**Background**

Parents want a voice companion for children from three years up that can stand on a desk or bedside shelf. The child speaks to it, and it answers with talk, stories and songs from an online service. The product is a stationary children's educational companion robot with a head, a face that changes, two arms and two feet.

**Goals**

- Offer five functions to a child who can't read: talk, next, back, alarm and network. On/off and volume must be separate from these and always at hand.
- Let a child work the keys with one finger while the robot stands free.
- Hear a child at 1 m and answer aloud.
- Show two eyes whose picture can be made out from 2 m.
- Let a child turn each arm to any angle with less than 5 N at the hand. The arm stays where it is left, and forcing it does no harm.
- Run for 4 hours on a charge at a mean 1.5 W, and recharge within 8 hours.

**Constraints**

- At most 220 mm high, 165 mm wide and 125 mm deep, and at most 500 g.
- Uses home Wi-Fi at 2.4 GHz.
- Charges at 5 V from a USB Micro-B plug with an overmould of up to 10.6 × 8.5 mm.
- EN 71-1 loads: a 90 N pull on anything a child can grip, and a 110 N push on anything a child can fall on.
- Survives a fall from a 0.75 m table with its energy store still held. The store can't be reached without a tool.
- Used indoors, in dry rooms.
- 50,000 a year.
- The maker is a toy firm with its own assembly lines. Its suppliers cover plastic and rubber moulding, metal stamping, springs, small motors and gears, electronics, textiles, foam, printing and painting.

---

## What a child does to it

The handling loads are far larger than the working loads. An arm weighs about 5 g, yet a child may pull its hand with 90 N. A key needs 1.6 N at most, yet must survive 110 N. So the arms, keys and knob are trapped behind a wall or flange, and a hard push on the keys goes into a stop before it can overload a switch.

The envelope allows 220 × 165 × 125 mm. I set the height at 200 mm, the width over the feet at 147 mm and the depth over the head at about 112 mm.

## One seam from collar to sole

Head and body can split left and right or front and back. A left-right seam would cut through the face, the keys and the speaker. I split both front and back, so the key window, knob window, charging recess and sound holes all lie along the mould's pull. The seam halves the bores for neck and arms and the openings for the soles. Those pieces are laid in the front half and trapped when the rear half closes.

Head and body could share one pair of shells, but the display and speaker would then have to be fitted inside a much larger shell. A separate head can be finished first. Its 37 mm neck flange sits under a collar with a 28.4 mm bore, an overlap of 4.3 mm a side. Two keys stop it turning. A foam washer lifts the flange against the collar: 263 mm² × 0.06 MPa = 16 N, against about 1.8 N of head weight, so the head doesn't rattle.

## Four hours from one cell

Four hours at 1.5 W is 6 Wh. Three AAA rechargeables hold about 3.6 V × 0.8 Ah = 2.9 Wh, which is half of that. One 18650 pack holds 3.7 V × 2 Ah = 7.4 Wh, leaving 19% for conversion losses.

Standing upright, the 69 mm pack would take the space behind the keys that the 62 × 40 mm main board needs. It lies across the hips instead, 26 mm above the table, where its weight is low. Four blades cradle it, and a flame-retardant clamp holds it through a foam pad. Two posts on the rear shell stand 0.15 mm behind the clamp and back it up in a fall.

## Arms that stay put

An arm needs at most 0.05 N × 28 mm = 1.4 N mm to hold against gravity. Friction between bare mouldings would depend on their tolerances and fade with wear. I put a greased 12 × 1.5 mm O-ring between a 12.2 mm peg and a 14.7 mm gland. The gap is 1.25 mm, so the cord is squeezed by a sixth. I estimate 50 to 100 N mm of friction, or 1.8 to 3.6 N at the hand's tip. There is no stop to break, and no wire enters the arm.

Strength sets the peg. A 90 N pull across the hand's tip acts 34 mm from the peg's root: 90 × 34 / 154 mm³ = 20 MPa, about half of what ABS bears, but the 0.5 mm fillet there about doubles it locally. An 18 mm flange behind the wall keeps the arm in. The arm's halves are welded by ultrasound, which needs no screw in so small a part and keeps the peg round.

## Five functions in one small target

Five separate 12 mm caps in a cross, with 2 mm webs, would span 40 mm. A rocking ring round a 12 mm talk key gives the same five functions in 26.5 mm. Before assembly the keys are pad-printed in black for a child who can't read: a speech bubble for talk, arrows right and left for next and back, radio waves above for network and a bell below for alarm. Each key goes in one way up only, so its symbols stay upright.

Each function has a tact switch that closes at 1.6 N at most, tolerance included, after 0.35 mm. A 2.5 N switch would tip the robot when it stands free: at the ring's top position, 65 mm up, the press tips with 163 N mm, and the weight resists with only 3.9 N × 35 mm = 137 N mm. At 0.55 mm the keys land on a ribbed frame, which carries a 110 N push to three screws. On the talk key that puts 49 N on each of the lower two and 12 N on the upper one; a push on a side key of the ring puts about 76 N on the nearer lower one. A soft foam washer presses the ring lightly onto its switches: 291 mm² × 0.0035 MPa = 1 N, or about 0.25 N on each.

Volume and power share a knob on the back, straight on a potentiometer with a switch. A 90 N pull bends the root of its 1 mm flange, with a lever of about 1.1 mm: 90 / (π × 18) × 1.1 × 6 / 1² = 10.5 MPa. The switch carries only a transistor's gate current.

## Eyes, voice and radio

A colour screen wide enough for both eyes would take about eight wires through the neck, for power, data and control. Two fields of 5 × 5 blue LEDs need four wires. Their closest pitch is 4.3 mm, which at 2 m is 7 minutes of arc, where an eye resolves about one. A black baffle with 2 mm holes keeps the dots apart behind a smoked visor.

The front of the head is taken by the face and the front of the belly by the keys, so the 40 mm speaker faces backward from the head. One microphone sits behind the collar and one low on the belly, each in a silicone boot. The film aerial is in the top of the head, about 15 mm from the nearest screws, which hold the baffle.

## Mouldings at 50,000 a year

That volume carries a mould for every plastic piece. The shells, panels, arms and keys are ABS, which moulds with a good surface and can be welded, bonded and staked. The visor is polycarbonate and the cell clamp is PC-ABS V0. Shell walls are 2.2 mm, and their flats and ribs have 0.6° of draft. A 1.8 mm lip aligns the halves. It stops 11 mm from each shoulder axis, so the O-ring meets no step. Foam and mesh are die-cut.

Screws, pads, O-rings, cell, speaker, microphones, switches and connectors are bought.

## Leads, assembly and service

The display, speaker and aerial leads pass through a 20 mm neck bore. Every lead ends in a plug. The speaker and cell use series of their own, so neither fits a microphone's socket.

The head and arms are finished first. The panels are screwed to their shells, then keys, microphones, cell and main board go into the front half. Soles, head and arms are laid in, the leads are plugged with the cell last, and the robot is tested open. Six screws from behind close it. Service runs the same way in reverse, and the charging board's lead has slack for opening. The staked face and the welded arms are replaced whole.

## Check against the brief

- **Size:** met, at 200 × 147 × 112 mm.
- **Mass:** 400 g by estimate and perhaps 450 g; to be weighed.
- **Five functions, power and volume:** met in layout. Whether a child who can't read understands the printed symbols is to be tried with children.
- **One-finger use while standing free:** met by calculation up to the click. The ring's top position, 65 mm up, tips with at most 1.6 N × 65 mm = 104 N mm against the weight's 137 N mm. A finger that pushes on past the click tips the robot from 137 / 65 = 2.1 N there, and from 137 / 55 = 2.5 N on the talk key. The robot then rocks back about 4° onto its heels, with little in hand before it falls. That stays open: before release the rear pads must move back in longer heels, or weight be added in the feet. Such light switches also close more easily by accident. Both must be tried with children.
- **Hearing at 1 m and answering aloud:** to be tested. The speaker faces backward to make room for the face; if it is too quiet in front, the head needs ducts that lead the sound from the speaker's front to the sides.
- **Eyes at 2 m:** met for dot spacing; brightness through the smoked visor is to be tested.
- **Arms:** any angle is met, and a forced arm turns on, as there is no stop. Holding, and 3.6 N at most at the hand's tip against 5 N, rest on estimated friction and are to be tested. At the hand's upper end the high estimate misses, with 100 / 15.4 = 6.5 N; above 77 N mm of friction the gland must be widened.
- **Four hours:** 7.4 Wh / 1.5 W = 4.9 h before losses; to be tested.
- **Recharge in 8 h:** 2 Ah / 0.5 A = 4 h plus the final taper; to be tested.
- **Micro-B plug:** met; the recess is 12.4 × 9.4 mm at its floor, for an overmould of up to 10.6 × 8.5 mm.
- **Wi-Fi:** to be tested in the closed head, with the baffle's screws so near the aerial.
- **90 N and 110 N:** not shown for the peg, whose fillet sees about 40 MPa, all that ABS bears; it needs a larger fillet or a thicker peg. The knob's flange has 10.5 MPa against that 40, but its root is drawn sharp and needs a radius. The rest is to be tested, above all the visor, the shoulder seam, the key frame and a push on the knob, which passes through the potentiometer into its board. Unless the potentiometer is rated for that push, the knob needs a stop.
- **0.75 m fall:** to be tested.
- **Tool needed to reach the cell:** met, by six recessed screws.
- **Dry rooms:** met. Nothing is sealed against water, so a spilled drink can get in; whether the boards must be coated against that is to be asked of the buyer.
- **50,000 a year:** the processes suit it, but assembly isn't shown to keep up. At 43 screws a robot it drives 2.15 million a year, so the line's time must be worked out.

design.py (build123d, millimetres) builds the pieces and their assembly, and ends with product, the parts list, where each made piece names the folder of its shop programs. Its other words: bodies: what moves as one, the first standing still; joins: how the copies of a body hold; joints: a tree, each at 0 in the pose drawn; holds_by: the pair that keeps a setting, or hand, or load; stops: copies that meet at the end of a range; followers: pushed along until they touch; cables: drawn only; order: each copy with the way it comes from, and how far; show: about six seconds of the product at work; set: formed after fitting; bends: pressed aside as the other moves; yearly: how many are made in a year; spec: the ratings, loads, sizes and flows of such a product; turn: leaves its place by turning; drives: what moves each axis. Part 1 of 2:

FILE: design.py
"""Tabletop voice companion robot: moulded shells on one side seam, arms posed by hand, five keys, dot-matrix eyes.

The face looks along -y and the seam lies in y = 0. Every half shell is modelled with its outside toward -y;
the rear ones are turned half round when they are placed.
"""
import math
from functools import cache

from build123d import *


# ---------------------------------------------------------------- mouldings
WALL = 2.2
DRAFT = 0.6
SLOPE = math.tan(math.radians(DRAFT))
REVEAL = 0.15  # each shell stops this short of the seam's plane
LAND, LIP_PLAY, LIP_H = 1.0, 0.15, 1.8  # lip joint along the seam
RIB = 1.2
PLAY = 0.2  # a side, between mouldings that must go together

# ---------------------------------------------------------------- tapping screws: (d, length, head across, head high)
BIG, SMALL = (2.6, 8, 4.9, 2.15), (2.2, 6.5, 4.2, 1.8)
BIG_PILOT, BIG_HOLE, BIG_BOSS = 2.1, 2.9, 5.4
SMALL_PILOT, SMALL_HOLE, SMALL_BOSS = 1.8, 2.4, 4.6
WELL_D, WELL_WALL, WELL_FLOOR = 5.8, 1.4, 2.0
CORE_REACH = 10  # diameters
MEET = 8  # the rear shells' screw wells reach this far into the front shells

# ---------------------------------------------------------------- head (sizes from its centre)
HEAD_Z = 144
HEAD_X, HEAD_Y, HEAD_UP, HEAD_DOWN = 61.5, 56, 56, 49
CHIN_FULL, CHEEK = 1.9, 0.9  # the lower half is leaner than an ellipse under the face, and fuller toward the ears
CHIN = -45
EAR_FLAT, EAR_FLAT_IN, EAR_HOLE = 56.5, 52.5, 41
EAR_D, EAR_FOOT, EAR_SIDE, EAR_H, EAR_EDGE, EAR_WALL = EAR_HOLE - 0.4, 50.6, 9.5, 15.5, 3, 1.8
EAR_LUG_R, EAR_LUG_W, EAR_LUG_T = 23.2, 14, 1.6
FACE_X, FACE_Z, FACE_FLOOR = 50, 34, -29
BEZEL_W, BEZEL_PROUD, BEZEL_LIP = 2.2, 0.4, 1.2
STUD_D, STUD_HEAD_D, STUD_HEAD_T = 1.8, 3.2, 0.9  # the bezel's heat-staked studs
STUDS = [(x * (FACE_X - BEZEL_W / 2) / math.sqrt(2), z * (FACE_Z - BEZEL_W / 2) / math.sqrt(2)) for x in (-1, 1) for z in (-1, 1)]
VISOR_X, VISOR_Z, VISOR_T, VISOR_PROUD = FACE_X - BEZEL_W - 0.15, FACE_Z - BEZEL_W - 0.15, 2.4, 0.3
TAB_W, TAB_OUT = 14, 1.0  # the visor's four tabs under the bezel
HEAD_SCREWS = [(-31, 38), (31, 38), (-20, -26), (20, -26)]
STUB_D, STUB_WALL, STUB_FLANGE_D, STUB_FLANGE_T, NECK_KEY = 28, 2.8, 37, 2.8, 3
STUB_TAIL, NECK_RING_T, NECK_RING_BORE = 3, 1.6, 20  # the ring that ties the head's halves under their flange
NECK_FOAM_BORE, NECK_FOAM_T, NECK_FOAM_SET = 21.2, 2, 1.4  # the washer in that ring, which presses the flange up against the body's lip
SHELF_X, SHELF_Y, SHELF_H, SHELF_RAMP = 8, -8, 8, (2.5, 1)  # the body's ribs under that ring
AERIAL, AERIAL_Y, BLADE_W, BLADE_Z = (25, 9, 0.3), -5.5, 28, 33

EYE_X, EYE_Z, DOT_X, DOT_Z, DOT_D = 18.5, -3.5, 5, 4.3, 2
HEART = [".x.x.", "xxxxx", "xxxxx", ".xxx.", "..x.."]
DOTS = {(row, 5 * eye + column): (side * EYE_X + (column - 2) * DOT_X, (2 - row) * DOT_Z)
        for row in range(5) for eye, side in enumerate((-1, 1)) for column in range(5)}
LIT = [dot for dot in DOTS if HEART[dot[0]][dot[1] % 5] == "x"]
LED_SIZE, LED_WINDOW, LED_Y, LED_GAP = (3.5, 2.8, 1.9), 2.4, -38, 0.3  # PLCC-2 3528 chip LEDs, close behind the baffle
BAFFLE_T, BAFFLE_BLEND, DOT_FLARE = 1.5, 8, (3.1, 1.1)
BAFFLE_Y = LED_Y - LED_SIZE[2] - LED_GAP - BAFFLE_T
BAFFLE_SCREWS = [(x, z) for x in (-12, 12) for z in (-24.5, 24.5)]
LED_BOARD = (64, 34, 10)
LED_SCREWS = [(-10, EYE_Z + 13.6), (10, EYE_Z + 13.6), (-17, EYE_Z - 13.6), (17, EYE_Z - 13.6)]  # they fit one way up only
LED_DOWELS, DOWEL_D, DOWEL_HOLE = [(x, EYE_Z + 13.6) for x in (-20, 20)], 2, 2.3  # they set the baffle's holes over the LEDs
FACE_WINDOW, FACE_WINDOW_Z = (22, 14, 6), -13.5  # for the LED board's plug

SPEAKER_Z, SPEAKER_SEAT, SPEAKER_FRAME, SPEAKER_T, SPEAKER_PITCH = 4, 40, 41, 2, 33
SPEAKER_SCREWS = [(x * SPEAKER_PITCH / 2, SPEAKER_Z + z * SPEAKER_PITCH / 2) for x in (-1, 1) for z in (-1, 1)]
GASKET_D, GASKET_BORE, GASKET_T, GASKET_SET, MESH_T = 40, 34, 2, 1.4, 0.3
GRILLE_HOLE, GRILLE_PITCH, GRILLE_RINGS = 2, 5, 3

# ---------------------------------------------------------------- torso and feet (sizes from the table)
BELLY_Z, BELLY_R, BELLY_UP, BELLY_DOWN, BELLY_FULL = 52.5, 44, 50, 42.5, 2.4
HIP_PROUD, HIP_DROP, HIP_EDGE = 0.6, 0.5, 0.6  # the white hips stand proud of the panels; the collar hardly does
CROTCH, NECK_TOP, NECK_R, NECK_FLARE = 13.5, HEAD_Z + CHIN - 0.1, 23.5, 3
FOOT_X, FOOT_R, FOOT_Z, FOOT_UP, TOE, HEEL = 39, 34.5, 4, 38, 46.5, 50
FOOT_BASE, RIM_Z, RIM_GROOVE, RIM_EDGE = 1.0, 5, 0.4, 0.9
PANEL_T, PANEL_SEAT = 1.9, 2.0
HIP_V, HIP_SIDE, COLLAR_SIDE, COLLAR_Z, BIB_V = 30.5, 47, 94.5, 90, 73.5
# Right halves of the panels' outlines from the bottom up: x, z, corner radius.
CHEST = [(0, HIP_V, 15), (50, HIP_SIDE, 0), (50, COLLAR_SIDE, 0), (13, COLLAR_Z, 4), (0, BIB_V, 9)]
BACK = [(37.5, (HIP_V + 3 * HIP_SIDE) / 4, 20), (50, HIP_SIDE, 0), (50, COLLAR_SIDE, 0), (13, COLLAR_Z, 20)]
PANEL_SCREWS = [(-22, 74), (22, 74), (-27, 47.5), (27, 47.5)]
PANEL_BOSS_Y, CUP_WALL, CUP_FLOOR = -25.5, 1.4, 1.6
BODY_SCREWS = [(foot + x, 11.5) for foot in (-FOOT_X, FOOT_X) for x in (-24.5, 24.5)] + [(-17, 82), (17, 82)]

SOLE_X, SOLE_Y, SOLE_LAP = 29, 40, 2.6  # the opening under each foot
SOLE_Z, SOLE_FLOOR, SOLE_FLANGE_Z, SOLE_TOP, SOLE_CHAMFER = 1.1, 1.8, 3.7, 5.2, 0.4
SOLE_RIB_X, SOLE_RIB_Y = 9, -34
PAD_D, PAD_T, PAD_Y = 14, 1.5, 29

# ---------------------------------------------------------------- arms (x along the shoulder's axis, from its flat)
SHOULDER_X, SHOULDER_Z, SHOULDER_TILT = 38.5, 71, 18
SHOULDER_BLEND = 8
SHOULDER_IN, SHOULDER_BORE, SHOULDER_LAND = -5.6, 12.5, 11  # the lip joint stops SHOULDER_LAND from the axis
ARM_ROOT, ARM_CENTRE, ARM_SLANT, ARM_HALF, ARM_R, ARM_WALL = 0.35, (9, -7), 62, 23.5, 9.5, 1.8
CUFF, SPIGOT_L, SPIGOT_R, SPIGOT_TIP_R, SPIGOT_BORE = 9.5, 3.8, 6.8, 6.0, 9  # the hand's spigot
ARM_SEAM = 0.12  # half the groove along the arm
ARM_PINS, ARM_PIN_D = (-9, 1.5), 1.8  # along the arm
DIRECTOR, TRAP = (0.55, 0.5), (0.7, 0.2)  # wide, high: the ridge that ultrasound melts, and the groove that takes its melt
PEG_D, PEG_BORE, PEG_FLANGE_D, PEG_FLANGE_T, PEG_PLAY, PEG_FILLET = 12.2, 7.4, 18, 2.8, 0.15, 0.5
# The greased O-ring that holds the pose stands still in the body's gland, squeezed by a sixth, and the plain peg turns in it
RING_BORE, RING_CORD, GLAND_D, GLAND_L, GLAND_FLARE = 12, 1.5, 14.7, 1.8, 0.35
RING_X = SHOULDER_IN + (GLAND_L - PEG_PLAY) / 2
LEFT_POSE, RIGHT_POSE = 10, 20

# ---------------------------------------------------------------- keys (heights from the key board's face)
KEY_Z, KEY_BOARD_Y = 55, -28
RING_D, TALK_D, KEY_PLAY, KEY_WALL = 26.5, 12, 0.15, 1.2
RING_EDGE_H, RING_TOP_H, TALK_H, RING_DISH = 15, 16.2, 16.5, (1.3, 0.7)
RING_FOOT, KEY_FLANGE_T, RING_FLANGE_D, TALK_FLANGE_D = 7.8, 1.2, 33, 14.8
RING_GUIDE, RING_LEAD_IN = 13.2, 0.3  # the panel's bore guides the ring close behind its face, so that a slanted push tips it little
RING_TAB, RING_TAB_TURN, TALK_LUG = (18.5, 3), -25, (2, 1.6)  # each key goes in one way up only, and stays so
KEY_FOAM_BORE, KEY_FOAM_T, KEY_FOAM_SET = 26.8, 2, 1.4  # soft open-cell foam holds the keys on their switches with about 1 N
KEY_R, STEM_D, STEM_HOLE = 10, 2.4, 3.6
KEY_TRAVEL, KEY_STOP = 0.35, 0.55  # the switch closes; the key lands on the frame, and the silicone plunger takes the difference
KEY_SPOTS = [(KEY_R, 0), (0, KEY_R), (-KEY_R, 0), (0, -KEY_R)]
TACT_W, TACT_BODY, TACT_H, PLUNGER_D = 6, 3.5, 5, 3.5  # 6 x 6 x 5 tact switch
FRAME_D, FRAME_UNDER, FRAME_T, FRAME_EAR_T, KEY_EAR_W = 32.6, 5.6, 1.2, 1.2, 7.4
FRAME_RIB_X, FRAME_RIB_FOOT, STOP_PAD_R, STOP_PAD_D = 5.5, 1.2, 12.7, 2
KEY_EARS = [(-20.5, -2.5), (20.5, -2.5), (0, 20.5)]  # uneven, so that frame and board fit one way only
KEY_WINDOW_D = RING_FLANGE_D + 1.2
TALK_FOOT = FRAME_UNDER + FRAME_T + KEY_STOP
KEY_SEAT = RING_FOOT + KEY_FLANGE_T + KEY_FOAM_SET
CHEST_BORE = (KEY_Z, RING_D + 0.2, KEY_BOARD_Y - KEY_SEAT, KEY_BOARD_Y - RING_GUIDE)
KEY_SCREWS = [(x, KEY_Z + z) for x, z in KEY_EARS]

# ---------------------------------------------------------------- microphones: z, hole, y of the pocket's floor
MICS = [(86.5, 3, -25.5), (25.5, 2, -30.6)]
MIC_MOUTH = 0.3  # the broken edge of each hole
MIC_D, MIC_T, BOOT_D, BOOT_LIP, BOOT_L, MIC_POCKET, MIC_CHAMBER = 6, 2.7, 8, 1.2, 4.4, 7.8, 5
MIC_WEB_W, MIC_WEB_Z = 13, (81, 85.2)  # joins the collar's tube to the ledge of the panel's seat

# ---------------------------------------------------------------- cell
CELL_D, CELL_L, CELL_Y, CELL_Z = 18.6, 69, -12, 26  # 18650 with its protection board; such packs are 68 to 70 long
CRADLE_X, CRADLE_HORN, CRADLE_LEAD_IN = (-27, -20, 20, 27), 5.2, 0.8
CELL_ROOM, CELL_WIRE_ROOM = 70.5, 1.5  # between the clamp's stop ribs, and beside these at each end
CLAMP_SCREW_X, CLAMP_W, CLAMP_T, CLAMP_FOOT_W, CLAMP_FOOT_T = 43, 16, 1.6, 12, 2.6
PROP_X, PROP_D, PROP_GAP = 27, 7, 0.15  # two posts of the rear shell back the clamp when the robot falls on its back
FOAM_L, FOAM_W, FOAM_CORNER, FOAM_T, FOAM_SET = 64, 10, 1, 3, 2
CLAMP_SCREWS = [(-CLAMP_SCREW_X, CELL_Z), (CLAMP_SCREW_X, CELL_Z)]

PCB = 1.6
MAIN_Y, MAIN_Z, MAIN_W, MAIN_H = -11, 58, 62, 40
MAIN_NOTCH, MAIN_CORNER = (16, 4), (8, 12)  # the leads' notch, the shoulders' corners
RADIO, RADIO_UP, RADIO_JACK, JACK_PLUG = (18, 19.2, 3.2), 9.4, (5.9, 6.4), (3, 2.4)  # ESP32-WROOM-32UE with its U.FL socket
MAIN_SCREWS = [(-14, 41.5), (14, 41.5), (-14, 70.5), (14, 70.5)]
PORT_Y, PORT_Z, PORT_BOARD = 25, 48, (38, 40, 3)
PORT_SCREWS = [(x, z) for x in (-14, 14) for z in (46, 64.5)]
USB_Z, USB_SHELL, USB_LIP, USB_MOUTH = 34, (7.5, 2.5, 6.5), (8, 2.9), (6.9, 1.85)  # USB Micro-B receptacle with its flared lip
USB_WELL, USB_SLOT, USB_FLOOR = (12.4, 9.4, 1), (8.6, 3.5), 1.3  # for the largest Micro-B overmould, 10.6 x 8.5
USB_WEB_W, USB_WEB_Z, USB_WEB_Y = 14.4, (38.5, 41), -37.5  # joins the recess's roof to the ledge of the panel's seat
LAMP_X, LAMP_HOLE = 11.5, 2
KNOB_Z, KNOB_D, KNOB_FOOT, KNOB_H, KNOB_FLUTES = 58, 18, 37.9, 13.5, 12
KNOB_FLANGE_D, KNOB_FLANGE_T, KNOB_WINDOW_D, KNOB_WALL = 21.6, 1, 24, 2
KNOB_HUB_D, KNOB_HUB_L, KNOB_RIB_D, KNOB_GRIP = 9, 6, 1.2, 0.04
KNOB_SEAT = KNOB_FOOT + KNOB_FLANGE_T + 0.6
BACK_BORE = (KNOB_Z, KNOB_D + 1, -KNOB_SEAT, 1 - KNOB_SEAT)
# Upright 9 mm potentiometer with rotary switch, soldered into the port board; bush and shaft from the top of its body
POT_BODY, POT_BUSH, POT_SHAFT, POT_FLAT, POT_TURN = (9.5, 11, 11), (7, 5), (6, 12), (4.5, 6.5), 150
POT_PINS, POT_SWITCH_PINS, POT_LUGS = [(x, -7) for x in (-2.5, 0, 2.5)], [(-2.5, 7), (2.5, 7)], [(-5, 0), (5, 0)]

# Plugs: ways, pitch, length beyond the end pins, depth, height. Molex PicoBlade, JST PH for the cell and JST XH for the speaker.
PLUGS = {**{f"{ways}-way": (ways, 1.25, 3, 3.2, 4.2) for ways in (2, 3, 4, 7)}, "PH": (3, 2, 3.9, 4.5, 6), "XH": (2, 2.5, 4.9, 5.75, 7)}
PLUG_PROUD, PLUG_GRIP = 1.3, 0.04
# Sockets: kind, place on the board. Those of the three small boards stand on their backs.
MAIN_SOCKETS = {"keys": ("3-way", (-4, -12.5)), "belly mic": ("2-way", (4, -12.5)), "cell": ("PH", (-24.5, -15)), "port": ("7-way", (3, -7)),
                "display": ("4-way", (-22.5, 11)), "speaker": ("XH", (25, -14.5)), "collar mic": ("2-way", (20.5, 16))}
SOCKETS = MAIN_SOCKETS | {"key board": ("3-way", (0, -3.8)), "LED board": ("4-way", (0, FACE_WINDOW_Z - EYE_Z - 1)), "port board": ("7-way", (0, -3))}
SOCKET_TURN = {"port board": 180}  # so that pin 1 lies toward +x at both ends of every lead

STUB_END = NECK_TOP - WALL - STUB_FLANGE_T - STUB_TAIL
NECK_RING_Z = STUB_END - NECK_FOAM_SET
SHOULDERS = [Rot(0, 0, turn) * Pos(SHOULDER_X, 0, SHOULDER_Z) * Rot(0, -SHOULDER_TILT, 0) for turn in (0, 180)]
ARM_AXIS = Pos(ARM_CENTRE[0], 0, ARM_CENTRE[1]) * Rot(0, 90 + ARM_SLANT, 0)  # z runs down the arm from its widest place
BASE = (Align.CENTER, Align.CENTER, Align.MIN)


# ================================================================ features along the pull
def across(y):
    """The sketch plane (x, z) at y; it extrudes toward -y."""
    return Plane.XZ.offset(-y)


def pin(x, z, d, y0, y1):
    return Solid.make_cylinder(d / 2, abs(y1 - y0), Plane((x, min(y0, y1), z), x_dir=(0, 0, 1), z_dir=(0, 1, 0)))


def cone(x, z, d0, y0, d1, y1):
    return Solid.make_cone(d0 / 2, d1 / 2, abs(y1 - y0), Plane((x, y0, z), x_dir=(0, 0, 1), z_dir=(0, y1 - y0, 0)))


def post(x, z, d, tip, root):
    """A round boss or core along y, d across at its tip, with draft toward its root."""
    return cone(x, z, d, tip, d + 2 * SLOPE * abs(root - tip), root)


def block(x0, x1, z0, z1, tip, root):
    """A rib or core along y, of these sizes at its tip, with draft toward its root."""
    more = SLOPE * abs(root - tip)
    with BuildPart() as rib:
        with BuildSketch(Plane.YZ.offset(min(x0, x1) - 5)):
            Polygon((tip, z0), (root, z0 - more), (root, z1 + more), (tip, z1), align=None)
        extrude(amount=abs(x1 - x0) + 10, dir=(1, 0, 0))
        with BuildSketch(Plane.XY.offset(z0 - 5)):
            Polygon((min(x0, x1), tip), (min(x0, x1) - more, root), (max(x0, x1) + more, root), (max(x0, x1), tip), align=None)
        extrude(amount=z1 - z0 + 10, dir=(0, 0, 1), mode=Mode.INTERSECT)
    return rib.part


def ramp(x, tip, z, length, drop):
    """What is cut from the corner of a rib's tip at height z, to lead a piece onto it."""
    with BuildPart() as wedge:
        with BuildSketch(Plane.YZ.offset(x)):
            Polygon((tip + length, z - 2 * drop), (tip + length, z + drop), (tip - 2 * length, z + drop), align=None)
        extrude(amount=RIB, both=True)
    return wedge.part


def within(half_width, z0, z1):
    """The flats that bound a half shell: of these sizes at the seam, closing in with draft."""
    less = SLOPE * 70
    return block(less - half_width, half_width - less, z0 + less, z1 - less, -70 - REVEAL, -REVEAL)


def pilot(x, z, d, mouth, floor):
    """A tapping screw's pilot hole with its lead-in; it has draft, and is d across halfway along the screw's grip."""
    core = cone(x, z, d + 2 * SLOPE * d, mouth, d + 2 * SLOPE * (d - abs(floor - mouth)), floor)
    return core.fuse(cone(x, z, d + 0.6, mouth, d - 0.2, mouth + math.copysign(0.4, floor - mouth)))


def boss(x, z, d, hole, tip, root=-60):
    """A screw boss, cored down to the wall that it stands on, or as far as its core pin may reach."""
    return post(x, z, d, tip, root).cut(pilot(x, z, hole, tip, tip - CORE_REACH * hole))


def well(x, z):
    """The core of a rear shell's screw well, with the screw's hole through its floor."""
    return post(x, z, WELL_D, MEET - WELL_FLOOR, -60).fuse(pin(x, z, BIG_HOLE, 0, MEET + 1))


def oval(x, z, y0, y1, grow):
    """An elliptic prism of these half axes at y0; grow is its draft toward y1: 1 wider, -1 narrower, 0 none."""
    more = grow * SLOPE * abs(y1 - y0)
    with BuildPart() as prism:
        with BuildSketch(across(y0)):
            Ellipse(x, z)
        with BuildSketch(across(y1)):
            Ellipse(x + more, z + more)
        loft(ruled=True)
    return prism.part


def seam(shape):
    """The faces that a half shell shows on the seam."""
    return [face for face in shape.faces().filter_by(Plane.XZ) if abs(face.center().Y + REVEAL) < 1e-3]


def tongue(shell, inner):
    """The front shell's lip: that part of its rim which lies within the form inner."""
    return [Solid.extrude(strip, (0, LIP_H, 0)) for rim in seam(shell) for strip in rim.intersect(seam(inner)[0]).faces()]


def rebate(inner):
    """The rear shell's step, which takes the lip."""
    return Solid.extrude(seam(inner)[0], (0, 2 * REVEAL - LIP_H, 0))


def rooted(features, form):
    """Bosses and ribs, cut off where they run into the wall."""
    outside = Solid.make_box(300, 100, 400, Plane((-150, -100 - REVEAL, -150))).cut(form)
    return [solid for feature in features for solid in feature.cut(outside).solids()]


def egg(r, up, down, degrees, full=2):
    """A point of an egg's outline, so many degrees above its widest place; full is 2 for an elliptic lower half."""
    c, s = math.cos(math.radians(degrees)), math.sin(math.radians(degrees))
    if s >= 0:
        return r * c, up * s
    swell = (abs(c) ** full + abs(s) ** full) ** (-1 / full)
    return r * c * swell, down * s * swell


# ================================================================ the skin: each form lies depth under the outside
@cache
def skull(depth):
    """The head's egg, from ear to ear."""
    with BuildPart() as body:
        for station in range(-78, 79, 12):
            size = math.cos(math.radians(station))
            with BuildSketch(Plane.YZ.offset((HEAD_X - depth) * math.sin(math.radians(station)))):
                with BuildLine():
                    radii = size * (HEAD_Y - depth), size * (HEAD_UP - depth), size ** CHEEK * (HEAD_DOWN - depth)
                    Spline([egg(*radii, a, CHIN_FULL) for a in range(0, 360, 15)], periodic=True)
                make_face()
        loft()
    return body.part


@cache
def head_form(depth, face):
    """Half the head with its ear flats and neck stub, and in front the recess for the face."""
    ear = EAR_FLAT - (EAR_FLAT - EAR_FLAT_IN) * depth / WALL
    flange_top = STUB_END + STUB_TAIL + STUB_FLANGE_T - HEAD_Z
    with BuildPart() as form:
        add(skull(depth))
        add(within(ear, CHIN + depth, 70), mode=Mode.INTERSECT)
        with BuildPart():
            with Locations((0, 0, STUB_END - HEAD_Z)):
                Cylinder(STUB_D / 2 - STUB_WALL * depth / WALL, 16, rotation=(0, 0, 90), align=BASE)
            add(within(30, STUB_END - HEAD_Z, 0), mode=Mode.INTERSECT)
        if not depth:
            with BuildPart():
                with Locations((0, 0, flange_top - STUB_FLANGE_T)):
                    Cylinder(STUB_FLANGE_D / 2, STUB_FLANGE_T, rotation=(0, 0, 90), align=BASE)
                add(within(30, flange_top - STUB_FLANGE_T, flange_top), mode=Mode.INTERSECT)
        if face:
            add(oval(FACE_X + PLAY + depth, FACE_Z + PLAY + depth, FACE_FLOOR + depth, -60, 1), mode=Mode.SUBTRACT)
    return form.part


@cache
def belly(depth, drop=0):
    """The torso's egg."""
    outline = [egg(BELLY_R - depth, BELLY_UP - depth, BELLY_DOWN - depth, a, BELLY_FULL) for a in range(-80, 81, 10)]
    with BuildPart() as body:
        with BuildSketch(Plane.YZ.offset(0).shift_origin((0, 0, BELLY_Z - drop))):
            with BuildLine():
                Spline(outline)
                Polyline(outline[-1], (0, outline[-1][1]), (0, outline[0][1]), outline[0])
            make_face()
        revolve(axis=Axis.Z)
    return body.part


@cache
def chest_form(depth, flat):
    """The torso's egg with its two shoulder flats, which lie at x = flat along the shoulders' axes."""
    with BuildPart() as beside:
        with BuildSketch(Plane.XY.offset(-30)):
            Polygon((flat - 30 * SLOPE, -30), (20, -30), (20, 30), (flat + 30 * SLOPE, 30), align=None)
        extrude(amount=60, dir=(0, 0, 1))
    with BuildPart() as form:
        add(belly(depth))
        add([SHOULDERS[0] * beside.part, (SHOULDERS[0] * beside.part).mirror(Plane.YZ)], mode=Mode.SUBTRACT)
    return form.part


@cache
def panel_prism(front, grow):
    """A panel's outline, grown by so much, drawn along the pull with draft."""
    half = CHEST if front else BACK
    corners = half + [(-x, z, r) for x, z, r in reversed(half) if x]
    with BuildPart() as prism:
        with BuildSketch(across(-50)) as outline:
            Polygon([(x, z) for x, z, _ in corners], align=None)
            for x, z, r in corners:
                if r:
                    fillet(outline.vertices().sort_by_distance((x, z, 0))[0], r)
            offset(amount=grow + 50 * SLOPE, kind=Kind.INTERSECTION)
        extrude(amount=-52, taper=DRAFT)
    return prism.part


@cache
def foot_form(depth, length):
    """Half a foot's dome, about its own middle."""
    with BuildPart() as form:
        Sphere(1, rotation=(0, -30, -90))
        scale(by=(FOOT_R - depth, length - depth, FOOT_UP - depth), about=(0, 0, 0))
        add(Pos(0, 0, -FOOT_Z) * within(50, FOOT_BASE + depth, 60), mode=Mode.INTERSECT)
    return Pos(0, 0, FOOT_Z) * form.part


@cache
def body_form(depth, front):
    """Half the white body: collar, hips and feet, and between them the seat of the panel."""
    flat = -PANEL_SEAT + (SHOULDER_IN + PANEL_SEAT) * depth / WALL
    outline = [egg(*(r + HIP_PROUD - depth for r in (BELLY_R, BELLY_UP, BELLY_DOWN)), a, BELLY_FULL) for a in range(-80, 81, 10)]
    with BuildPart() as form:
        with BuildSketch(Plane.YZ.shift_origin((0, 0, BELLY_Z - HIP_DROP))) as profile:
            with BuildLine():
                Spline(outline)
                Polyline(outline[-1], (0, outline[-1][1]), (0, outline[0][1]), outline[0])
            make_face()
            Rectangle(NECK_R - depth, BELLY_UP + 5, align=Align.MIN)
            if not depth:
                fillet(profile.vertices().sort_by_distance((NECK_R, NECK_TOP - BELLY_Z - 4, 0))[0], NECK_FLARE)
        revolve(axis=Axis.Z)
        add(within(60, CROTCH + depth, NECK_TOP - depth), mode=Mode.INTERSECT)
        add(panel_prism(front, depth).cut(chest_form(PANEL_SEAT + depth, flat)), mode=Mode.SUBTRACT)
        if not depth:
            hips = min(form.faces().filter_by(GeomType.REVOLUTION), key=lambda face: face.center().Z)
            fillet([edge for edge in hips.edges() if edge.center().Y < -1 and edge.center().Z > CROTCH + 5], HIP_EDGE)
        add([Pos(x, 0, 0) * foot_form(depth, TOE if front else HEEL) for x in (-FOOT_X, FOOT_X)])
    return form.part


# ================================================================ head
def head_shell(face):
    """What both head shells share: the wall, the ear holes, the notch that keys the neck, and the lip joint."""
    flange_top, notch = NECK_TOP - WALL - HEAD_Z, NECK_KEY / 2 + LIP_PLAY
    with BuildPart() as shell:
        add(head_form(0, face))
        add(head_form(WALL, face), mode=Mode.SUBTRACT)
        with BuildSketch(Plane.YZ.offset(EAR_FLAT_IN - 1), Plane.YZ.offset(-EAR_FLAT - 1)):
            Circle(EAR_HOLE / 2)
        extrude(amount=EAR_FLAT - EAR_FLAT_IN + 2, mode=Mode.SUBTRACT)
        add(block(-notch, notch, flange_top - 4, flange_top, -STUB_D / 2 - 1, -20), mode=Mode.SUBTRACT)
        if face:
            add(tongue(shell.part, head_form(LAND + LIP_PLAY, face)))
        else:
            add(rebate(head_form(LAND, face)), mode=Mode.SUBTRACT)
    return shell.part


def ear_pockets():
    """A gusseted rib behind each ear's lug, and one on each side of it."""
    back, half = EAR_FOOT - 0.25, EAR_LUG_W / 2 + 0.25
    ribs = []
    for side in (-1, 1):
        ribs.append(block(side * (back - RIB), side * back, -half - RIB - 0.5, half + RIB + 0.5, -17, -35))
        ribs.append(block(side * (back - 6), side * (back - 0.5), -RIB / 2, RIB / 2, -18, -45))
        ribs += [block(side * (back - 0.5), side * EAR_FLAT, z, z + RIB, -19.6, -35) for z in (half, -half - RIB)]
    return ribs


def make_head_front():
    with BuildPart() as shell:
        add(head_shell(True))
        bosses = [boss(x, z, BIG_BOSS, BIG_PILOT, -MEET) for x, z in HEAD_SCREWS]
        add(rooted(bosses + ear_pockets(), head_form(LAND, True)))
        add(block(-BLADE_W / 2, BLADE_W / 2, BLADE_Z, BLADE_Z + RIB, -REVEAL - 0.3, FACE_FLOOR + WALL - 0.5))
        add([post(x, z, SMALL_BOSS + 0.2, LED_Y + PCB, FACE_FLOOR + 0.5) for x, z in LED_SCREWS])
        add([pilot(x, z, SMALL_PILOT, LED_Y + PCB, FACE_FLOOR - 0.2) for x, z in LED_SCREWS], mode=Mode.SUBTRACT)
        with BuildSketch(across(FACE_FLOOR + WALL)):
            with Locations((0, FACE_WINDOW_Z)):
                RectangleRounded(*FACE_WINDOW)
            with Locations(STUDS):
                Circle(STUD_D / 2 + PLAY)
            with Locations(BAFFLE_SCREWS):
                Circle(BIG_HOLE / 2)
        extrude(amount=WALL, mode=Mode.SUBTRACT)
    return shell.part


def grille_holes():
    """The speaker's holes, in rings."""
    rings = [(0, 0)] + [(GRILLE_PITCH * k, math.radians(60 * i / k)) for k in range(1, GRILLE_RINGS + 1) for i in range(6 * k)]
    return [cone(r * math.sin(a), SPEAKER_Z + r * math.cos(a), GRILLE_HOLE - 0.2, -SPEAKER_SEAT - 9, GRILLE_HOLE + 0.2, -60) for r, a in rings]


def make_head_rear():
    with BuildPart() as shell:
        add(head_shell(False))
        tubes = [post(x, z, WELL_D + 2 * WELL_WALL, MEET, -60) for x, z in HEAD_SCREWS]
        bosses = [boss(x, z, BIG_BOSS, BIG_PILOT, GASKET_SET - SPEAKER_SEAT) for x, z in SPEAKER_SCREWS]
        seat = cone(0, SPEAKER_Z, GASKET_D - 1.8, -SPEAKER_SEAT - MESH_T, GASKET_D - 1.1, -60)
        seat = seat.cut(cone(0, SPEAKER_Z, GASKET_BORE + 1.6, -SPEAKER_SEAT, GASKET_BORE + 0.9, -60))
        add(rooted(tubes + bosses + [seat] + ear_pockets(), head_form(LAND, False)))
        add([well(x, z) for x, z in HEAD_SCREWS], mode=Mode.SUBTRACT)
        add(grille_holes(), mode=Mode.SUBTRACT)
    return shell.part


def tab_zones(play):
    """Where the visor's tabs lie: a cross, with draft toward the back."""
    half = TAB_W / 2 + play
    return block(-half, half, -60, 60, -50, FACE_FLOOR + 1).fuse(block(-60, 60, -half, half, -50, FACE_FLOOR + 1))


def bezel_pockets(more=0):
    """The pockets for the visor's tabs, behind the bezel's lip."""
    room = oval(VISOR_X + TAB_OUT + 0.25 + more, VISOR_Z + TAB_OUT + 0.25 + more, FACE_FLOOR + 1, -50, -1)
    return room & tab_zones(0.2 + more) & skull(BEZEL_LIP - BEZEL_PROUD - more)


def make_bezel(staked=True):
    """The mint rim of the face; its studs pass through the head's floor and are melted over."""
    with BuildPart() as bezel:
        add(oval(FACE_X, FACE_Z, FACE_FLOOR, -50, -1))
        add(skull(-BEZEL_PROUD), mode=Mode.INTERSECT)
        add(oval(FACE_X - BEZEL_W, FACE_Z - BEZEL_W, -50, FACE_FLOOR + 1, 1), mode=Mode.SUBTRACT)
        add(bezel_pockets(), mode=Mode.SUBTRACT)
        tip = FACE_FLOOR + WALL + (0 if staked else STUD_HEAD_T * (STUD_HEAD_D / (STUD_D - 0.08)) ** 2)
        add([cone(x, z, STUD_D, FACE_FLOOR, STUD_D - 2 * SLOPE * (tip - FACE_FLOOR), tip) for x, z in STUDS])
        if staked:
            with BuildSketch(across(FACE_FLOOR + WALL)):
                with Locations(STUDS):
                    Circle(STUD_HEAD_D / 2)
            extrude(amount=-STUD_HEAD_T)
    return bezel.part


def make_visor():
    with BuildPart() as visor:
        add(oval(VISOR_X + TAB_OUT, VISOR_Z + TAB_OUT, FACE_FLOOR, -60, 0))
        add(tab_zones(0), mode=Mode.INTERSECT)
        add(skull(BEZEL_LIP - BEZEL_PROUD + 0.05), mode=Mode.INTERSECT)
        add(oval(VISOR_X + 0.2, VISOR_Z + 0.2, FACE_FLOOR, -60, -1) & skull(-VISOR_PROUD))
        add(skull(VISOR_T - VISOR_PROUD), mode=Mode.SUBTRACT)
    return visor.part


@cache
def baffle_form(depth):
    """The baffle's dome, close behind the visor and flattened over the eyes."""
    with BuildPart() as form:
        add(skull(VISOR_T - VISOR_PROUD + 0.05 + depth))
        split(bisect_by=across(BAFFLE_Y + depth), keep=Keep.BOTTOM)
        fillet(form.faces().sort_by(Axis.Y)[0].edges(), BAFFLE_BLEND - depth)
    return form.part


def dot_holes():
    """A hole for each dot; it widens toward the visor, so that the dot is seen from the side too."""
    wide, deep = DOT_FLARE
    with BuildPart() as hole:
        with BuildSketch(Plane.XY):
            Polygon((0, BAFFLE_Y - 0.5), (wide / 2, BAFFLE_Y - 0.5), (wide / 2, BAFFLE_Y), (DOT_D / 2, BAFFLE_Y + deep),
                    (DOT_D / 2, LED_Y - 1), (0, LED_Y - 1), align=None)
        revolve(axis=Axis.Y)
    return [Pos(x, 0, EYE_Z + z) * hole.part for x, z in DOTS.values()]


def make_baffle():
    """The black mask that backs the visor, with a hole for each dot; its skirt stands on the floor of the face."""
    skirt, tip = oval(VISOR_X + 0.15, VISOR_Z + 0.15, FACE_FLOOR, -60, -1), LED_Y + PCB + 0.8
    with BuildPart() as baffle:
        add(skirt)
        add(baffle_form(0), mode=Mode.INTERSECT)
        # a rib behind the visor's upper tab, where the dome is flattened
        add(block(-TAB_W / 2, TAB_W / 2, VISOR_Z - 1.9, VISOR_Z - 1.9 + RIB, -50, BAFFLE_Y + 3) & skull(VISOR_T - VISOR_PROUD + 0.06))
        add(baffle_form(BAFFLE_T) & oval(VISOR_X - RIB, VISOR_Z - RIB, FACE_FLOOR + 1, -60, -1), mode=Mode.SUBTRACT)
        features = [boss(x, z, BIG_BOSS, BIG_PILOT, FACE_FLOOR) for x, z in BAFFLE_SCREWS]
        features += [post(x, z, DOWEL_D - 0.06, tip - 0.6, -60).fuse(cone(x, z, DOWEL_D - 0.06, tip - 0.6, DOWEL_D / 2, tip)) for x, z in LED_DOWELS]
        add(rooted(features, baffle_form(BAFFLE_T / 2)))
        add(dot_holes(), mode=Mode.SUBTRACT)
    return baffle.part


def make_neck_ring():
    """The cup that ties the head's halves at the neck and carries the foam washer; its bore is rounded for the leads."""
    r, high = STUB_D / 2 + 0.1, STUB_TAIL + NECK_FOAM_SET - 0.6
    with BuildPart() as ring:
        with BuildSketch(Plane.XZ) as profile:
            Polygon((NECK_RING_BORE / 2, 0), (r - 0.03, 0), (r + 0.03, high - 0.4), (r + 0.4, high), (r + NECK_RING_T, high),
                    (r + NECK_RING_T - 0.1, -NECK_RING_T), (NECK_RING_BORE / 2, -NECK_RING_T), align=None)
            fillet(profile.vertices().group_by(Axis.X)[0], 0.6)
            fillet(profile.vertices().sort_by_distance((r + NECK_RING_T, -NECK_RING_T, 0))[0], 0.6)
        revolve(axis=Axis.Z)
    return ring.part


def make_ear():
    r = EAR_D / 2
    with BuildPart() as ear:
        for depth, mode in ((0, Mode.ADD), (EAR_WALL, Mode.SUBTRACT)):
            rim, side, top = r - depth, EAR_SIDE - depth * 0.7, EAR_H - depth
            with BuildSketch(Plane.XZ) as profile:
                with BuildLine():
                    Polyline((0, top), (0, 0), (rim, 0), (rim - side * 2 * SLOPE, side))
                    TangentArc((0, top), (rim - side * 2 * SLOPE, side), tangent=(1, 0))
                make_face()
                fillet(profile.vertices().sort_by_distance((rim, side, 0))[0], EAR_EDGE - depth)
            revolve(axis=Axis.Z, mode=mode)
        with BuildSketch():
            Circle(EAR_LUG_R)
            Rectangle(EAR_LUG_W, 2 * EAR_LUG_R + 2, mode=Mode.INTERSECT)
            Circle(r - 1, mode=Mode.SUBTRACT)
        extrude(amount=EAR_LUG_T)
    return ear.part


# ================================================================ body
def body_shell(front):
    """What both body shells share: the wall, the openings on the seam and the lip joint."""
    with BuildPart() as shell:
        add(body_form(0, front))
        # each foot's rim: a broken edge below it and a line above it
        length = TOE if front else HEEL
        steps = [(FOOT_BASE - 0.2, RIM_EDGE), (FOOT_BASE + 1.7, -0.3), (RIM_Z - 0.6, -0.2), (RIM_Z, RIM_GROOVE), (RIM_Z + 0.5, -0.1)]
        with BuildPart(mode=Mode.PRIVATE) as groove:
            with BuildSketch(Plane.XY.offset(steps[0][0])):
                Ellipse(FOOT_R + 2, length + 2)
            extrude(amount=steps[-1][0] - steps[0][0])
            for z, depth in steps:
                with BuildSketch(Plane.XY.offset(z)):
                    Ellipse(length - depth, FOOT_R - depth, rotation=90)
            loft(ruled=True, mode=Mode.SUBTRACT)
        add([Pos(x, 0, 0) * groove.part for x in (-FOOT_X, FOOT_X)], mode=Mode.SUBTRACT)
        add(body_form(WALL, front), mode=Mode.SUBTRACT)
        add(body_openings(), mode=Mode.SUBTRACT)
        # round each shoulder the lip stops, and the shells close flat on each other
        lands = [strip for rim in seam(shell.part) for strip in rim.cut(*shoulder_zones(-0.4, True)).faces()]
        if front:
            add([piece for strip in tongue(shell.part, body_form(LAND + LIP_PLAY, front)) for piece in strip.cut(*shoulder_zones(0)).solids()])
        else:
            add(rebate(body_form(LAND, front)).cut(*shoulder_zones(-PLAY)), mode=Mode.SUBTRACT)
        add([Solid.extrude(land, (0, REVEAL, 0)) for land in lands])
    return shell.part


def shoulder_zones(grow, rest=False):
    """The stretch of the seam round each shoulder's bore, or all the rest."""
    zones = [shoulder * Solid.make_box(14, 10, 2 * (SHOULDER_LAND + grow), Plane((-10, -5, -SHOULDER_LAND - grow))) for shoulder in SHOULDERS]
    return [Solid.make_box(200, 8, 200, Plane((-100, -4, -50))).cut(*zones)] if rest else zones


def shoulder_core():
    """A shoulder's bore and the O-ring's gland behind it; both flare at the seam, so that closing the body nips nothing."""
    with BuildPart() as core:
        for d, end in ((SHOULDER_BORE, 2), (GLAND_D, SHOULDER_IN + GLAND_L)):
            with BuildSketch(Plane.YZ.offset(SHOULDER_IN - 1)):
                Circle(d / 2)
                top = d / 2 + GLAND_FLARE
                Polygon((0, top), (-2, top - 0.8), (-2, 0.8 - top), (0, -top), (2, 0.8 - top), (2, top - 0.8), align=None)
            extrude(amount=end - SHOULDER_IN + 1)
    return core.part


@cache
def body_openings():
    """The bores for the neck and the arms, and the holes for the soles."""
    core = shoulder_core()
    with BuildPart() as cores:
        with Locations((0, 0, NECK_TOP - WALL - 1)):
            Cylinder(STUB_D / 2 + PLAY, WALL + 3, rotation=(0, 0, 90), align=BASE)
        add([shoulder * core for shoulder in SHOULDERS])
        with BuildSketch():
            with Locations((-FOOT_X, 0), (FOOT_X, 0)):
                Ellipse(SOLE_Y, SOLE_X, rotation=90)
        extrude(amount=FOOT_BASE + WALL + 1)
    return cores.part.solids()


def neck_seat():
    """The key that keeps the head from turning, and two ribs whose ramps lift the neck ring against its foam."""
    under_lip, shelf = NECK_TOP - WALL, NECK_RING_Z - NECK_RING_T - 0.04
    key = block(-NECK_KEY / 2, NECK_KEY / 2, under_lip - STUB_FLANGE_T, under_lip + 0.6, -STUB_D / 2 - 1.3, -30)
    return [key] + [block(x - RIB / 2, x + RIB / 2, shelf - SHELF_H, shelf, SHELF_Y, -40).cut(ramp(x, SHELF_Y, shelf, *SHELF_RAMP)) for x in (-SHELF_X, SHELF_X)]


def body_fittings():
    """What both body shells carry: cups for the panel's bosses, the neck's seat, and ribs that hold the soles down."""
    cups = [post(x, z, SMALL_BOSS + 0.6 + 2 * CUP_WALL, PANEL_BOSS_Y + CUP_FLOOR, -60) for x, z in PANEL_SCREWS]
    spots = [foot + x for foot in (-FOOT_X, FOOT_X) for x in (-SOLE_RIB_X, SOLE_RIB_X)]
    return cups + neck_seat() + [block(x - RIB / 2, x + RIB / 2, SOLE_TOP + 0.08, SOLE_TOP + 6, SOLE_RIB_Y, -60) for x in spots]


def panel_cups():
    return [post(x, z, SMALL_BOSS + 0.6, PANEL_BOSS_Y, -60).fuse(pin(x, z, SMALL_HOLE, PANEL_BOSS_Y - 1, PANEL_BOSS_Y + CUP_FLOOR + 1)) for x, z in PANEL_SCREWS]


def mic_tube(z, floor):
    """The tube behind a microphone's hole: a sound chamber, and the boot's pocket with its lead-in."""
    mouth = floor + BOOT_L + 0.2
    cores = pin(0, z, MIC_POCKET, floor, mouth), cone(0, z, MIC_POCKET + 0.6, mouth, MIC_POCKET - 0.2, mouth - 0.4), post(0, z, MIC_CHAMBER, -60, floor)
    tube = post(0, z, MIC_POCKET + 2 * RIB, mouth, -60)
    if z > BELLY_Z:
        tube = tube.fuse(block(-MIC_WEB_W / 2, MIC_WEB_W / 2, *MIC_WEB_Z, floor, -60).cut(belly(PANEL_SEAT + WALL)))
    return tube.cut(*cores)


def mic_holes():
    """The microphones' holes, each with a broken edge."""
    holes = []
    for z, d, floor in MICS:
        mouth, normal = min(belly(-HIP_PROUD, HIP_DROP).find_intersection_points(Axis((0, 0, z), (0, 1, 0))), key=lambda hit: hit[0].Y)
        skin = Plane(mouth, x_dir=(1, 0, 0), z_dir=-normal)
        with BuildPart() as edge:
            for depth, more in ((-MIC_MOUTH, 2 * MIC_MOUTH), (2 * MIC_MOUTH, -MIC_MOUTH)):
                with BuildSketch(Plane(mouth + Vector(0, depth / abs(normal.Y), 0), x_dir=skin.x_dir, z_dir=skin.z_dir)):
                    Ellipse((d / 2 + more) / abs(normal.Y), d / 2 + more, rotation=90)
            loft(ruled=True)
        holes += [post(0, z, d, floor, -60), edge.part]
    return holes


def key_window():
    """The opening for the keys, with the notch for the ring's tab."""
    reach, half = RING_TAB[0] + 0.6, RING_TAB[1] / 2 + 0.3
    return post(0, KEY_Z, KEY_WINDOW_D, -33, -60).fuse(Pos(0, 0, KEY_Z) * Rot(0, -RING_TAB_TURN, 0) * block(10, reach, -half, half, -33, -60))


def cradle():
    """Four blades that take the cell up to its middle."""
    r, tip = CELL_D / 2, CELL_Y + 0.5
    with BuildPart() as bed:
        with BuildSketch(Plane.YZ.shift_origin((0, CELL_Y, CELL_Z))):
            Circle(r)
            Polygon((-0.8, 0.2 - r), (1, -r - CRADLE_LEAD_IN), (1, r + CRADLE_LEAD_IN), (-0.8, r - 0.2), align=None)
        extrude(amount=CELL_L, both=True)
    return [block(x - RIB / 2, x + RIB / 2, CELL_Z - r - CRADLE_HORN, CELL_Z + r + CRADLE_HORN, tip, -60).cut(bed.part) for x in CRADLE_X]


def make_body_front():
    with BuildPart() as shell:
        add(body_shell(True))
        fittings = body_fittings()
        fittings += [boss(x, z, BIG_BOSS, BIG_PILOT, -MEET) for x, z in BODY_SCREWS]
        fittings += [boss(x, z, BIG_BOSS, BIG_PILOT, CELL_Y) for x, z in CLAMP_SCREWS]
        fittings += [post(x, z, BIG_BOSS, KEY_BOARD_Y - FRAME_EAR_T, -60) for x, z in KEY_SCREWS]
        fittings += [boss(x, z, SMALL_BOSS, SMALL_PILOT, MAIN_Y) for x, z in MAIN_SCREWS]
        fittings += [mic_tube(z, floor) for z, _, floor in MICS]
        fittings += cradle()
        fittings += [block(x + math.copysign(BIG_PILOT - 0.3, x), 1.5 * x, z - RIB / 2, z + RIB / 2, CELL_Y - 3, -60) for x, z in CLAMP_SCREWS]  # gussets
        add(rooted(fittings, body_form(LAND, True)))
        add(panel_cups(), mode=Mode.SUBTRACT)
        add(key_window(), mode=Mode.SUBTRACT)
        add([pilot(x, z, BIG_PILOT, KEY_BOARD_Y - FRAME_EAR_T, KEY_BOARD_Y - 6.9) for x, z in KEY_SCREWS], mode=Mode.SUBTRACT)
        for hole in mic_holes():
            add(hole, mode=Mode.SUBTRACT)
    return shell.part


def usb_well(grow):
    """The recess for the charging plug."""
    deep = 50 + grow - PORT_Y - USB_SHELL[2]
    more = grow + SLOPE * deep
    with BuildPart() as recess:
        with BuildSketch(across(-50)):
            with Locations((0, USB_Z)):
                RectangleRounded(USB_WELL[0] + 2 * more, USB_WELL[1] + 2 * more, USB_WELL[2] + more)
        extrude(amount=-deep, taper=DRAFT)
    return recess.part


def make_body_rear():
    with BuildPart() as shell:
        add(body_shell(False))
        fittings = body_fittings() + [usb_well(USB_FLOOR), block(-USB_WEB_W / 2, USB_WEB_W / 2, *USB_WEB_Z, USB_WEB_Y, -60)]
        fittings += [post(x, z, WELL_D + 2 * WELL_WALL, MEET, -60) for x, z in BODY_SCREWS]
        fittings += [boss(x, z, SMALL_BOSS, SMALL_PILOT, -PORT_Y) for x, z in PORT_SCREWS]
        fittings += [boss(x, CELL_Z, PROP_D, PROP_D - 2 * RIB, -CELL_Y - CELL_D / 2 - FOAM_SET - CLAMP_T - PROP_GAP) for x in (-PROP_X, PROP_X)]
        add(rooted(fittings, body_form(LAND, False)))
        add(panel_cups() + [well(x, z) for x, z in BODY_SCREWS], mode=Mode.SUBTRACT)
        add([post(0, KNOB_Z, KNOB_WINDOW_D, -25, -60), usb_well(0), post(LAMP_X, USB_Z, LAMP_HOLE, -PORT_Y, -60)], mode=Mode.SUBTRACT)
        with BuildSketch(across(-PORT_Y)):
            with Locations((0, USB_Z)):
                RectangleRounded(*USB_SLOT, 0.6)
        extrude(amount=USB_SHELL[2] + 1, mode=Mode.SUBTRACT)
    return shell.part


def panel_bore(z, d, seat, waist):
    """A panel's bore from its waist outward."""
    return post(0, z, d, waist, -60)


def panel_wells():
    """The holes over the two upper screw wells."""
    return [post(x, z, WELL_D + 0.2, MEET - WELL_FLOOR, -60) for x, z in BODY_SCREWS if z > BELLY_Z]


def panel(front, bore):
    """A mint panel with its screw bosses, and a bore whose collar is the seat of a key's or knob's flange."""
    height, d, seat, waist = bore
    mouth = d + 2 * RING_LEAD_IN * front
    with BuildPart() as cover:
        add(chest_form(0, 0))
        fillet([edge for face in cover.faces().filter_by(GeomType.PLANE) if abs(face.center().X) > 1 for edge in face.edges()], SHOULDER_BLEND)
        add(chest_form(PANEL_T, -PANEL_T), mode=Mode.SUBTRACT)
        add(within(60, 0, 120), mode=Mode.INTERSECT)
        add(panel_prism(front, -PLAY), mode=Mode.INTERSECT)
        add(rooted([post(x, z, SMALL_BOSS, PANEL_BOSS_Y, -60) for x, z in PANEL_SCREWS] + [post(0, height, mouth + 2 * RIB, seat, -60)], belly(LAND)))
        add([pilot(x, z, SMALL_PILOT, PANEL_BOSS_Y, PANEL_BOSS_Y - (5.5 if z > BELLY_Z else 7)) for x, z in PANEL_SCREWS], mode=Mode.SUBTRACT)
        add(panel_bore(*bore), mode=Mode.SUBTRACT)
        if front:
            add(cone(0, height, d, waist, mouth, seat), mode=Mode.SUBTRACT)
        with Locations([shoulder * Rot(0, 90, 0) for shoulder in SHOULDERS]):
            Cylinder(SHOULDER_BORE / 2 + 0.1, 10, mode=Mode.SUBTRACT)
    return cover.part


def make_chest_panel():
    return panel(True, CHEST_BORE)


def make_back_panel():
    with BuildPart() as cover:
        add(panel(False, BACK_BORE))
        add(panel_wells(), mode=Mode.SUBTRACT)
    return cover.part

def make_sole():
    x, y = SOLE_X - 0.15, SOLE_Y - 0.15
    with BuildPart() as sole:
        with BuildSketch(Plane.XY.offset(SOLE_Z)):
            Ellipse(x, y)
        extrude(amount=SOLE_FLANGE_Z - SOLE_Z)
        with BuildSketch(Plane.XY.offset(SOLE_FLANGE_Z)):
            Ellipse(SOLE_X + SOLE_LAP, SOLE_Y + SOLE_LAP)
        extrude(amount=SOLE_TOP - SOLE_FLANGE_Z)
        chamfer(sole.faces().sort_by(Axis.Z)[-1].edges(), SOLE_CHAMFER)
        with BuildSketch(Plane.XY.offset(SOLE_Z + SOLE_FLOOR)):
            Ellipse(x - SOLE_FLOOR, y - SOLE_FLOOR)
            Rectangle(RIB, 2 * y, mode=Mode.SUBTRACT)
            with GridLocations(1, y * 0.9, 1, 2):
                Rectangle(2 * x, RIB, mode=Mode.SUBTRACT)
        extrude(amount=SOLE_TOP, mode=Mode.SUBTRACT)
        with BuildSketch():
            with Locations((0, -PAD_Y), (0, PAD_Y)):
                Circle(PAD_D / 2 + 0.2)
        extrude(amount=PAD_T, mode=Mode.SUBTRACT)
    return sole.part


# ================================================================ arms
@cache
def arm_form(depth):
    """Half an arm from its flat root to the hand's spigot, without its peg."""
    top = -ARM_HALF + depth + 0.5
    with BuildPart() as form:
        with BuildSketch(Plane.YZ):
            Ellipse(ARM_R - depth, ARM_HALF - depth)
            end = CUFF if depth < ARM_WALL else CUFF - ARM_WALL
            Polygon((0, top), (ARM_R + 1, top), (ARM_R + 1, end - 0.2), (0, end + 1), align=None, mode=Mode.INTERSECT)
            if depth == 0:
                Polygon((0, CUFF), (SPIGOT_R, CUFF), (SPIGOT_TIP_R, CUFF + SPIGOT_L), (0, CUFF + SPIGOT_L + 0.7), align=None)
            if depth == ARM_WALL:
                Rectangle(SPIGOT_BORE / 2, CUFF + SPIGOT_L + 1, align=Align.MIN)
        revolve(axis=Axis.Z)
    with BuildPart() as half:
        add(ARM_AXIS * form.part)
        add(block(ARM_ROOT + depth + 30 * SLOPE, 50, -50, 50, -30, 0), mode=Mode.INTERSECT)
    return half.part


def peg():
    """Half an arm's plain peg, with the flange that keeps the arm in and closes the O-ring's gland."""
    r, inner, end = PEG_D / 2, SHOULDER_IN - PEG_PLAY, SHOULDER_IN - PEG_PLAY - PEG_FLANGE_T
    with BuildPart() as half:
        with BuildSketch() as profile:
            Polygon((ARM_ROOT + 1, 0), (ARM_ROOT + 1, r + 0.6), (ARM_ROOT + 0.2, r + 0.6), (ARM_ROOT + 0.2, r), (inner, r),
                    (inner - 0.06, PEG_FLANGE_D / 2 - 0.4), (inner - 0.46, PEG_FLANGE_D / 2), (end + 0.3, PEG_FLANGE_D / 2), (end, PEG_BORE / 2), (end, 0), align=None)
            fillet([corner for corner in profile.vertices() if abs(corner.Y - r) < 0.01], PEG_FILLET)
        revolve(axis=Axis.X)
        split(bisect_by=Plane.XZ)
    return half.part


def weld_lines():
    """The middle of the land on which an arm's halves meet: along the arm, its spigot, its root and its peg."""
    depth = (ARM_WALL + 0.4) / 2
    on_arm = lambda u, along: (ARM_AXIS * Pos(u, 0, along)).position
    wall = lambda side, stations: [on_arm(side * (ARM_R - depth) * math.sqrt(1 - (along / (ARM_HALF - depth)) ** 2), along) for along in stations]
    spigot, root, shank = (SPIGOT_TIP_R + SPIGOT_BORE / 2) / 2, ARM_ROOT + ARM_WALL / 2, (PEG_D + PEG_BORE) / 4
    curves = [Edge.make_spline(wall(-1, (-19, -15, -10, -4, 2, 7))), Edge.make_spline(wall(1, (1.5, 4, 7)))]
    lines = [(on_arm(side * (spigot + 0.3), CUFF - 1), on_arm(side * spigot, CUFF + SPIGOT_L - 0.4)) for side in (-1, 1)]
    lines += [((root, 0, side * (shank + 1)), (root, 0, side * reach)) for side, reach in ((1, 12), (-1, 8))]
    lines += [((SHOULDER_IN - PEG_FLANGE_T + 0.6, 0, side * shank), (root, 0, side * shank)) for side in (-1, 1)]
    return curves + [Edge.make_line(*ends) for ends in lines]


def weld_beads(wide, high, crest):
    """Beads along the weld's lines, standing toward +y; crest is their width on top."""
    beads = []
    for line in weld_lines():
        across_line = Plane(line @ 0, x_dir=Vector(0, 1, 0), z_dir=line % 0)
        with BuildPart() as bead:
            with BuildSketch(across_line):
                Polygon((0, -wide / 2), (high, -crest / 2), (high, crest / 2), (0, wide / 2), align=None)
            sweep(path=line)
        beads.append(bead.part)
    return beads


def arm_half():
    """What both halves of an arm share; they meet in y = 0, under a fine groove."""
    with BuildPart() as half:
        add(arm_form(0))
        groove = Solid.make_box(60, ARM_SEAM, 80, Plane((ARM_ROOT + 0.5, -ARM_SEAM, -50)))
        wrist = ARM_AXIS * Solid.make_cylinder(20, 20, Plane.XY.offset(CUFF - 0.3))
        add(groove.cut(arm_form(0.4), wrist), mode=Mode.SUBTRACT)
        add(peg())
        add(arm_form(ARM_WALL), mode=Mode.SUBTRACT)
        with Locations(Pos(ARM_ROOT + ARM_WALL + 0.5, 0, 0) * Rot(0, -90, 0)):
            Cylinder(PEG_BORE / 2, 12, align=BASE, mode=Mode.SUBTRACT)
    return half.part


def arm_pin_spots():
    return [((ARM_AXIS * Pos(-1.5, 0, along)).position.X, (ARM_AXIS * Pos(-1.5, 0, along)).position.Z) for along in ARM_PINS]


def make_arm_pin_half(welded=True):
    """It is moulded with the energy director, which melts into the other half's trap until the lands meet."""
    with BuildPart() as half:
        add(arm_half())
        add(weld_beads(*TRAP, TRAP[0] - 0.04) if welded else weld_beads(*DIRECTOR, 0.02))
        add([post(x, z, ARM_PIN_D + 2, 0, -20) & arm_form(0.4) for x, z in arm_pin_spots()])
        add([pin(x, z, ARM_PIN_D, 0, 2.4).fuse(cone(x, z, ARM_PIN_D, 2.4, ARM_PIN_D - 0.6, 2.7)) for x, z in arm_pin_spots()])
    return half.part


def make_arm_socket_half():
    with BuildPart() as half:
        add(arm_half())
        add([post(x, z, ARM_PIN_D + 2, 0, -20) & arm_form(0.4) for x, z in arm_pin_spots()])
        add([pilot(x, z, ARM_PIN_D + 0.15, 0, -5) for x, z in arm_pin_spots()], mode=Mode.SUBTRACT)
        mirror(about=Plane.XZ, mode=Mode.REPLACE)
        add(weld_beads(*TRAP, TRAP[0] - 0.04), mode=Mode.SUBTRACT)
    return half.part


def make_hand():
    """The mint tip; z runs along the arm from its widest place."""
    mouth, seat = CUFF + 0.1, CUFF + SPIGOT_L + 0.3
    with BuildPart() as hand:
        with BuildSketch(Plane.XZ):
            Ellipse(ARM_R, ARM_HALF)
            Polygon((0, mouth + 1), (ARM_R + 1, mouth - 0.2), (ARM_R + 1, ARM_HALF + 1), (0, ARM_HALF + 1), align=None, mode=Mode.INTERSECT)
            narrow = (SPIGOT_R - SPIGOT_TIP_R) / SPIGOT_L
            with BuildLine():
                Polyline((0, ARM_HALF - 2), (0, CUFF), (SPIGOT_R + 0.04, CUFF), (SPIGOT_R + 0.04 - narrow * (seat - CUFF), seat))
                Spline((SPIGOT_R + 0.04 - narrow * (seat - CUFF), seat), (3.9, ARM_HALF - 4.9), (0, ARM_HALF - 2), tangents=((-narrow, 1), (-1, 0)))
            make_face(mode=Mode.SUBTRACT)
        revolve(axis=Axis.Z)
    return hand.part
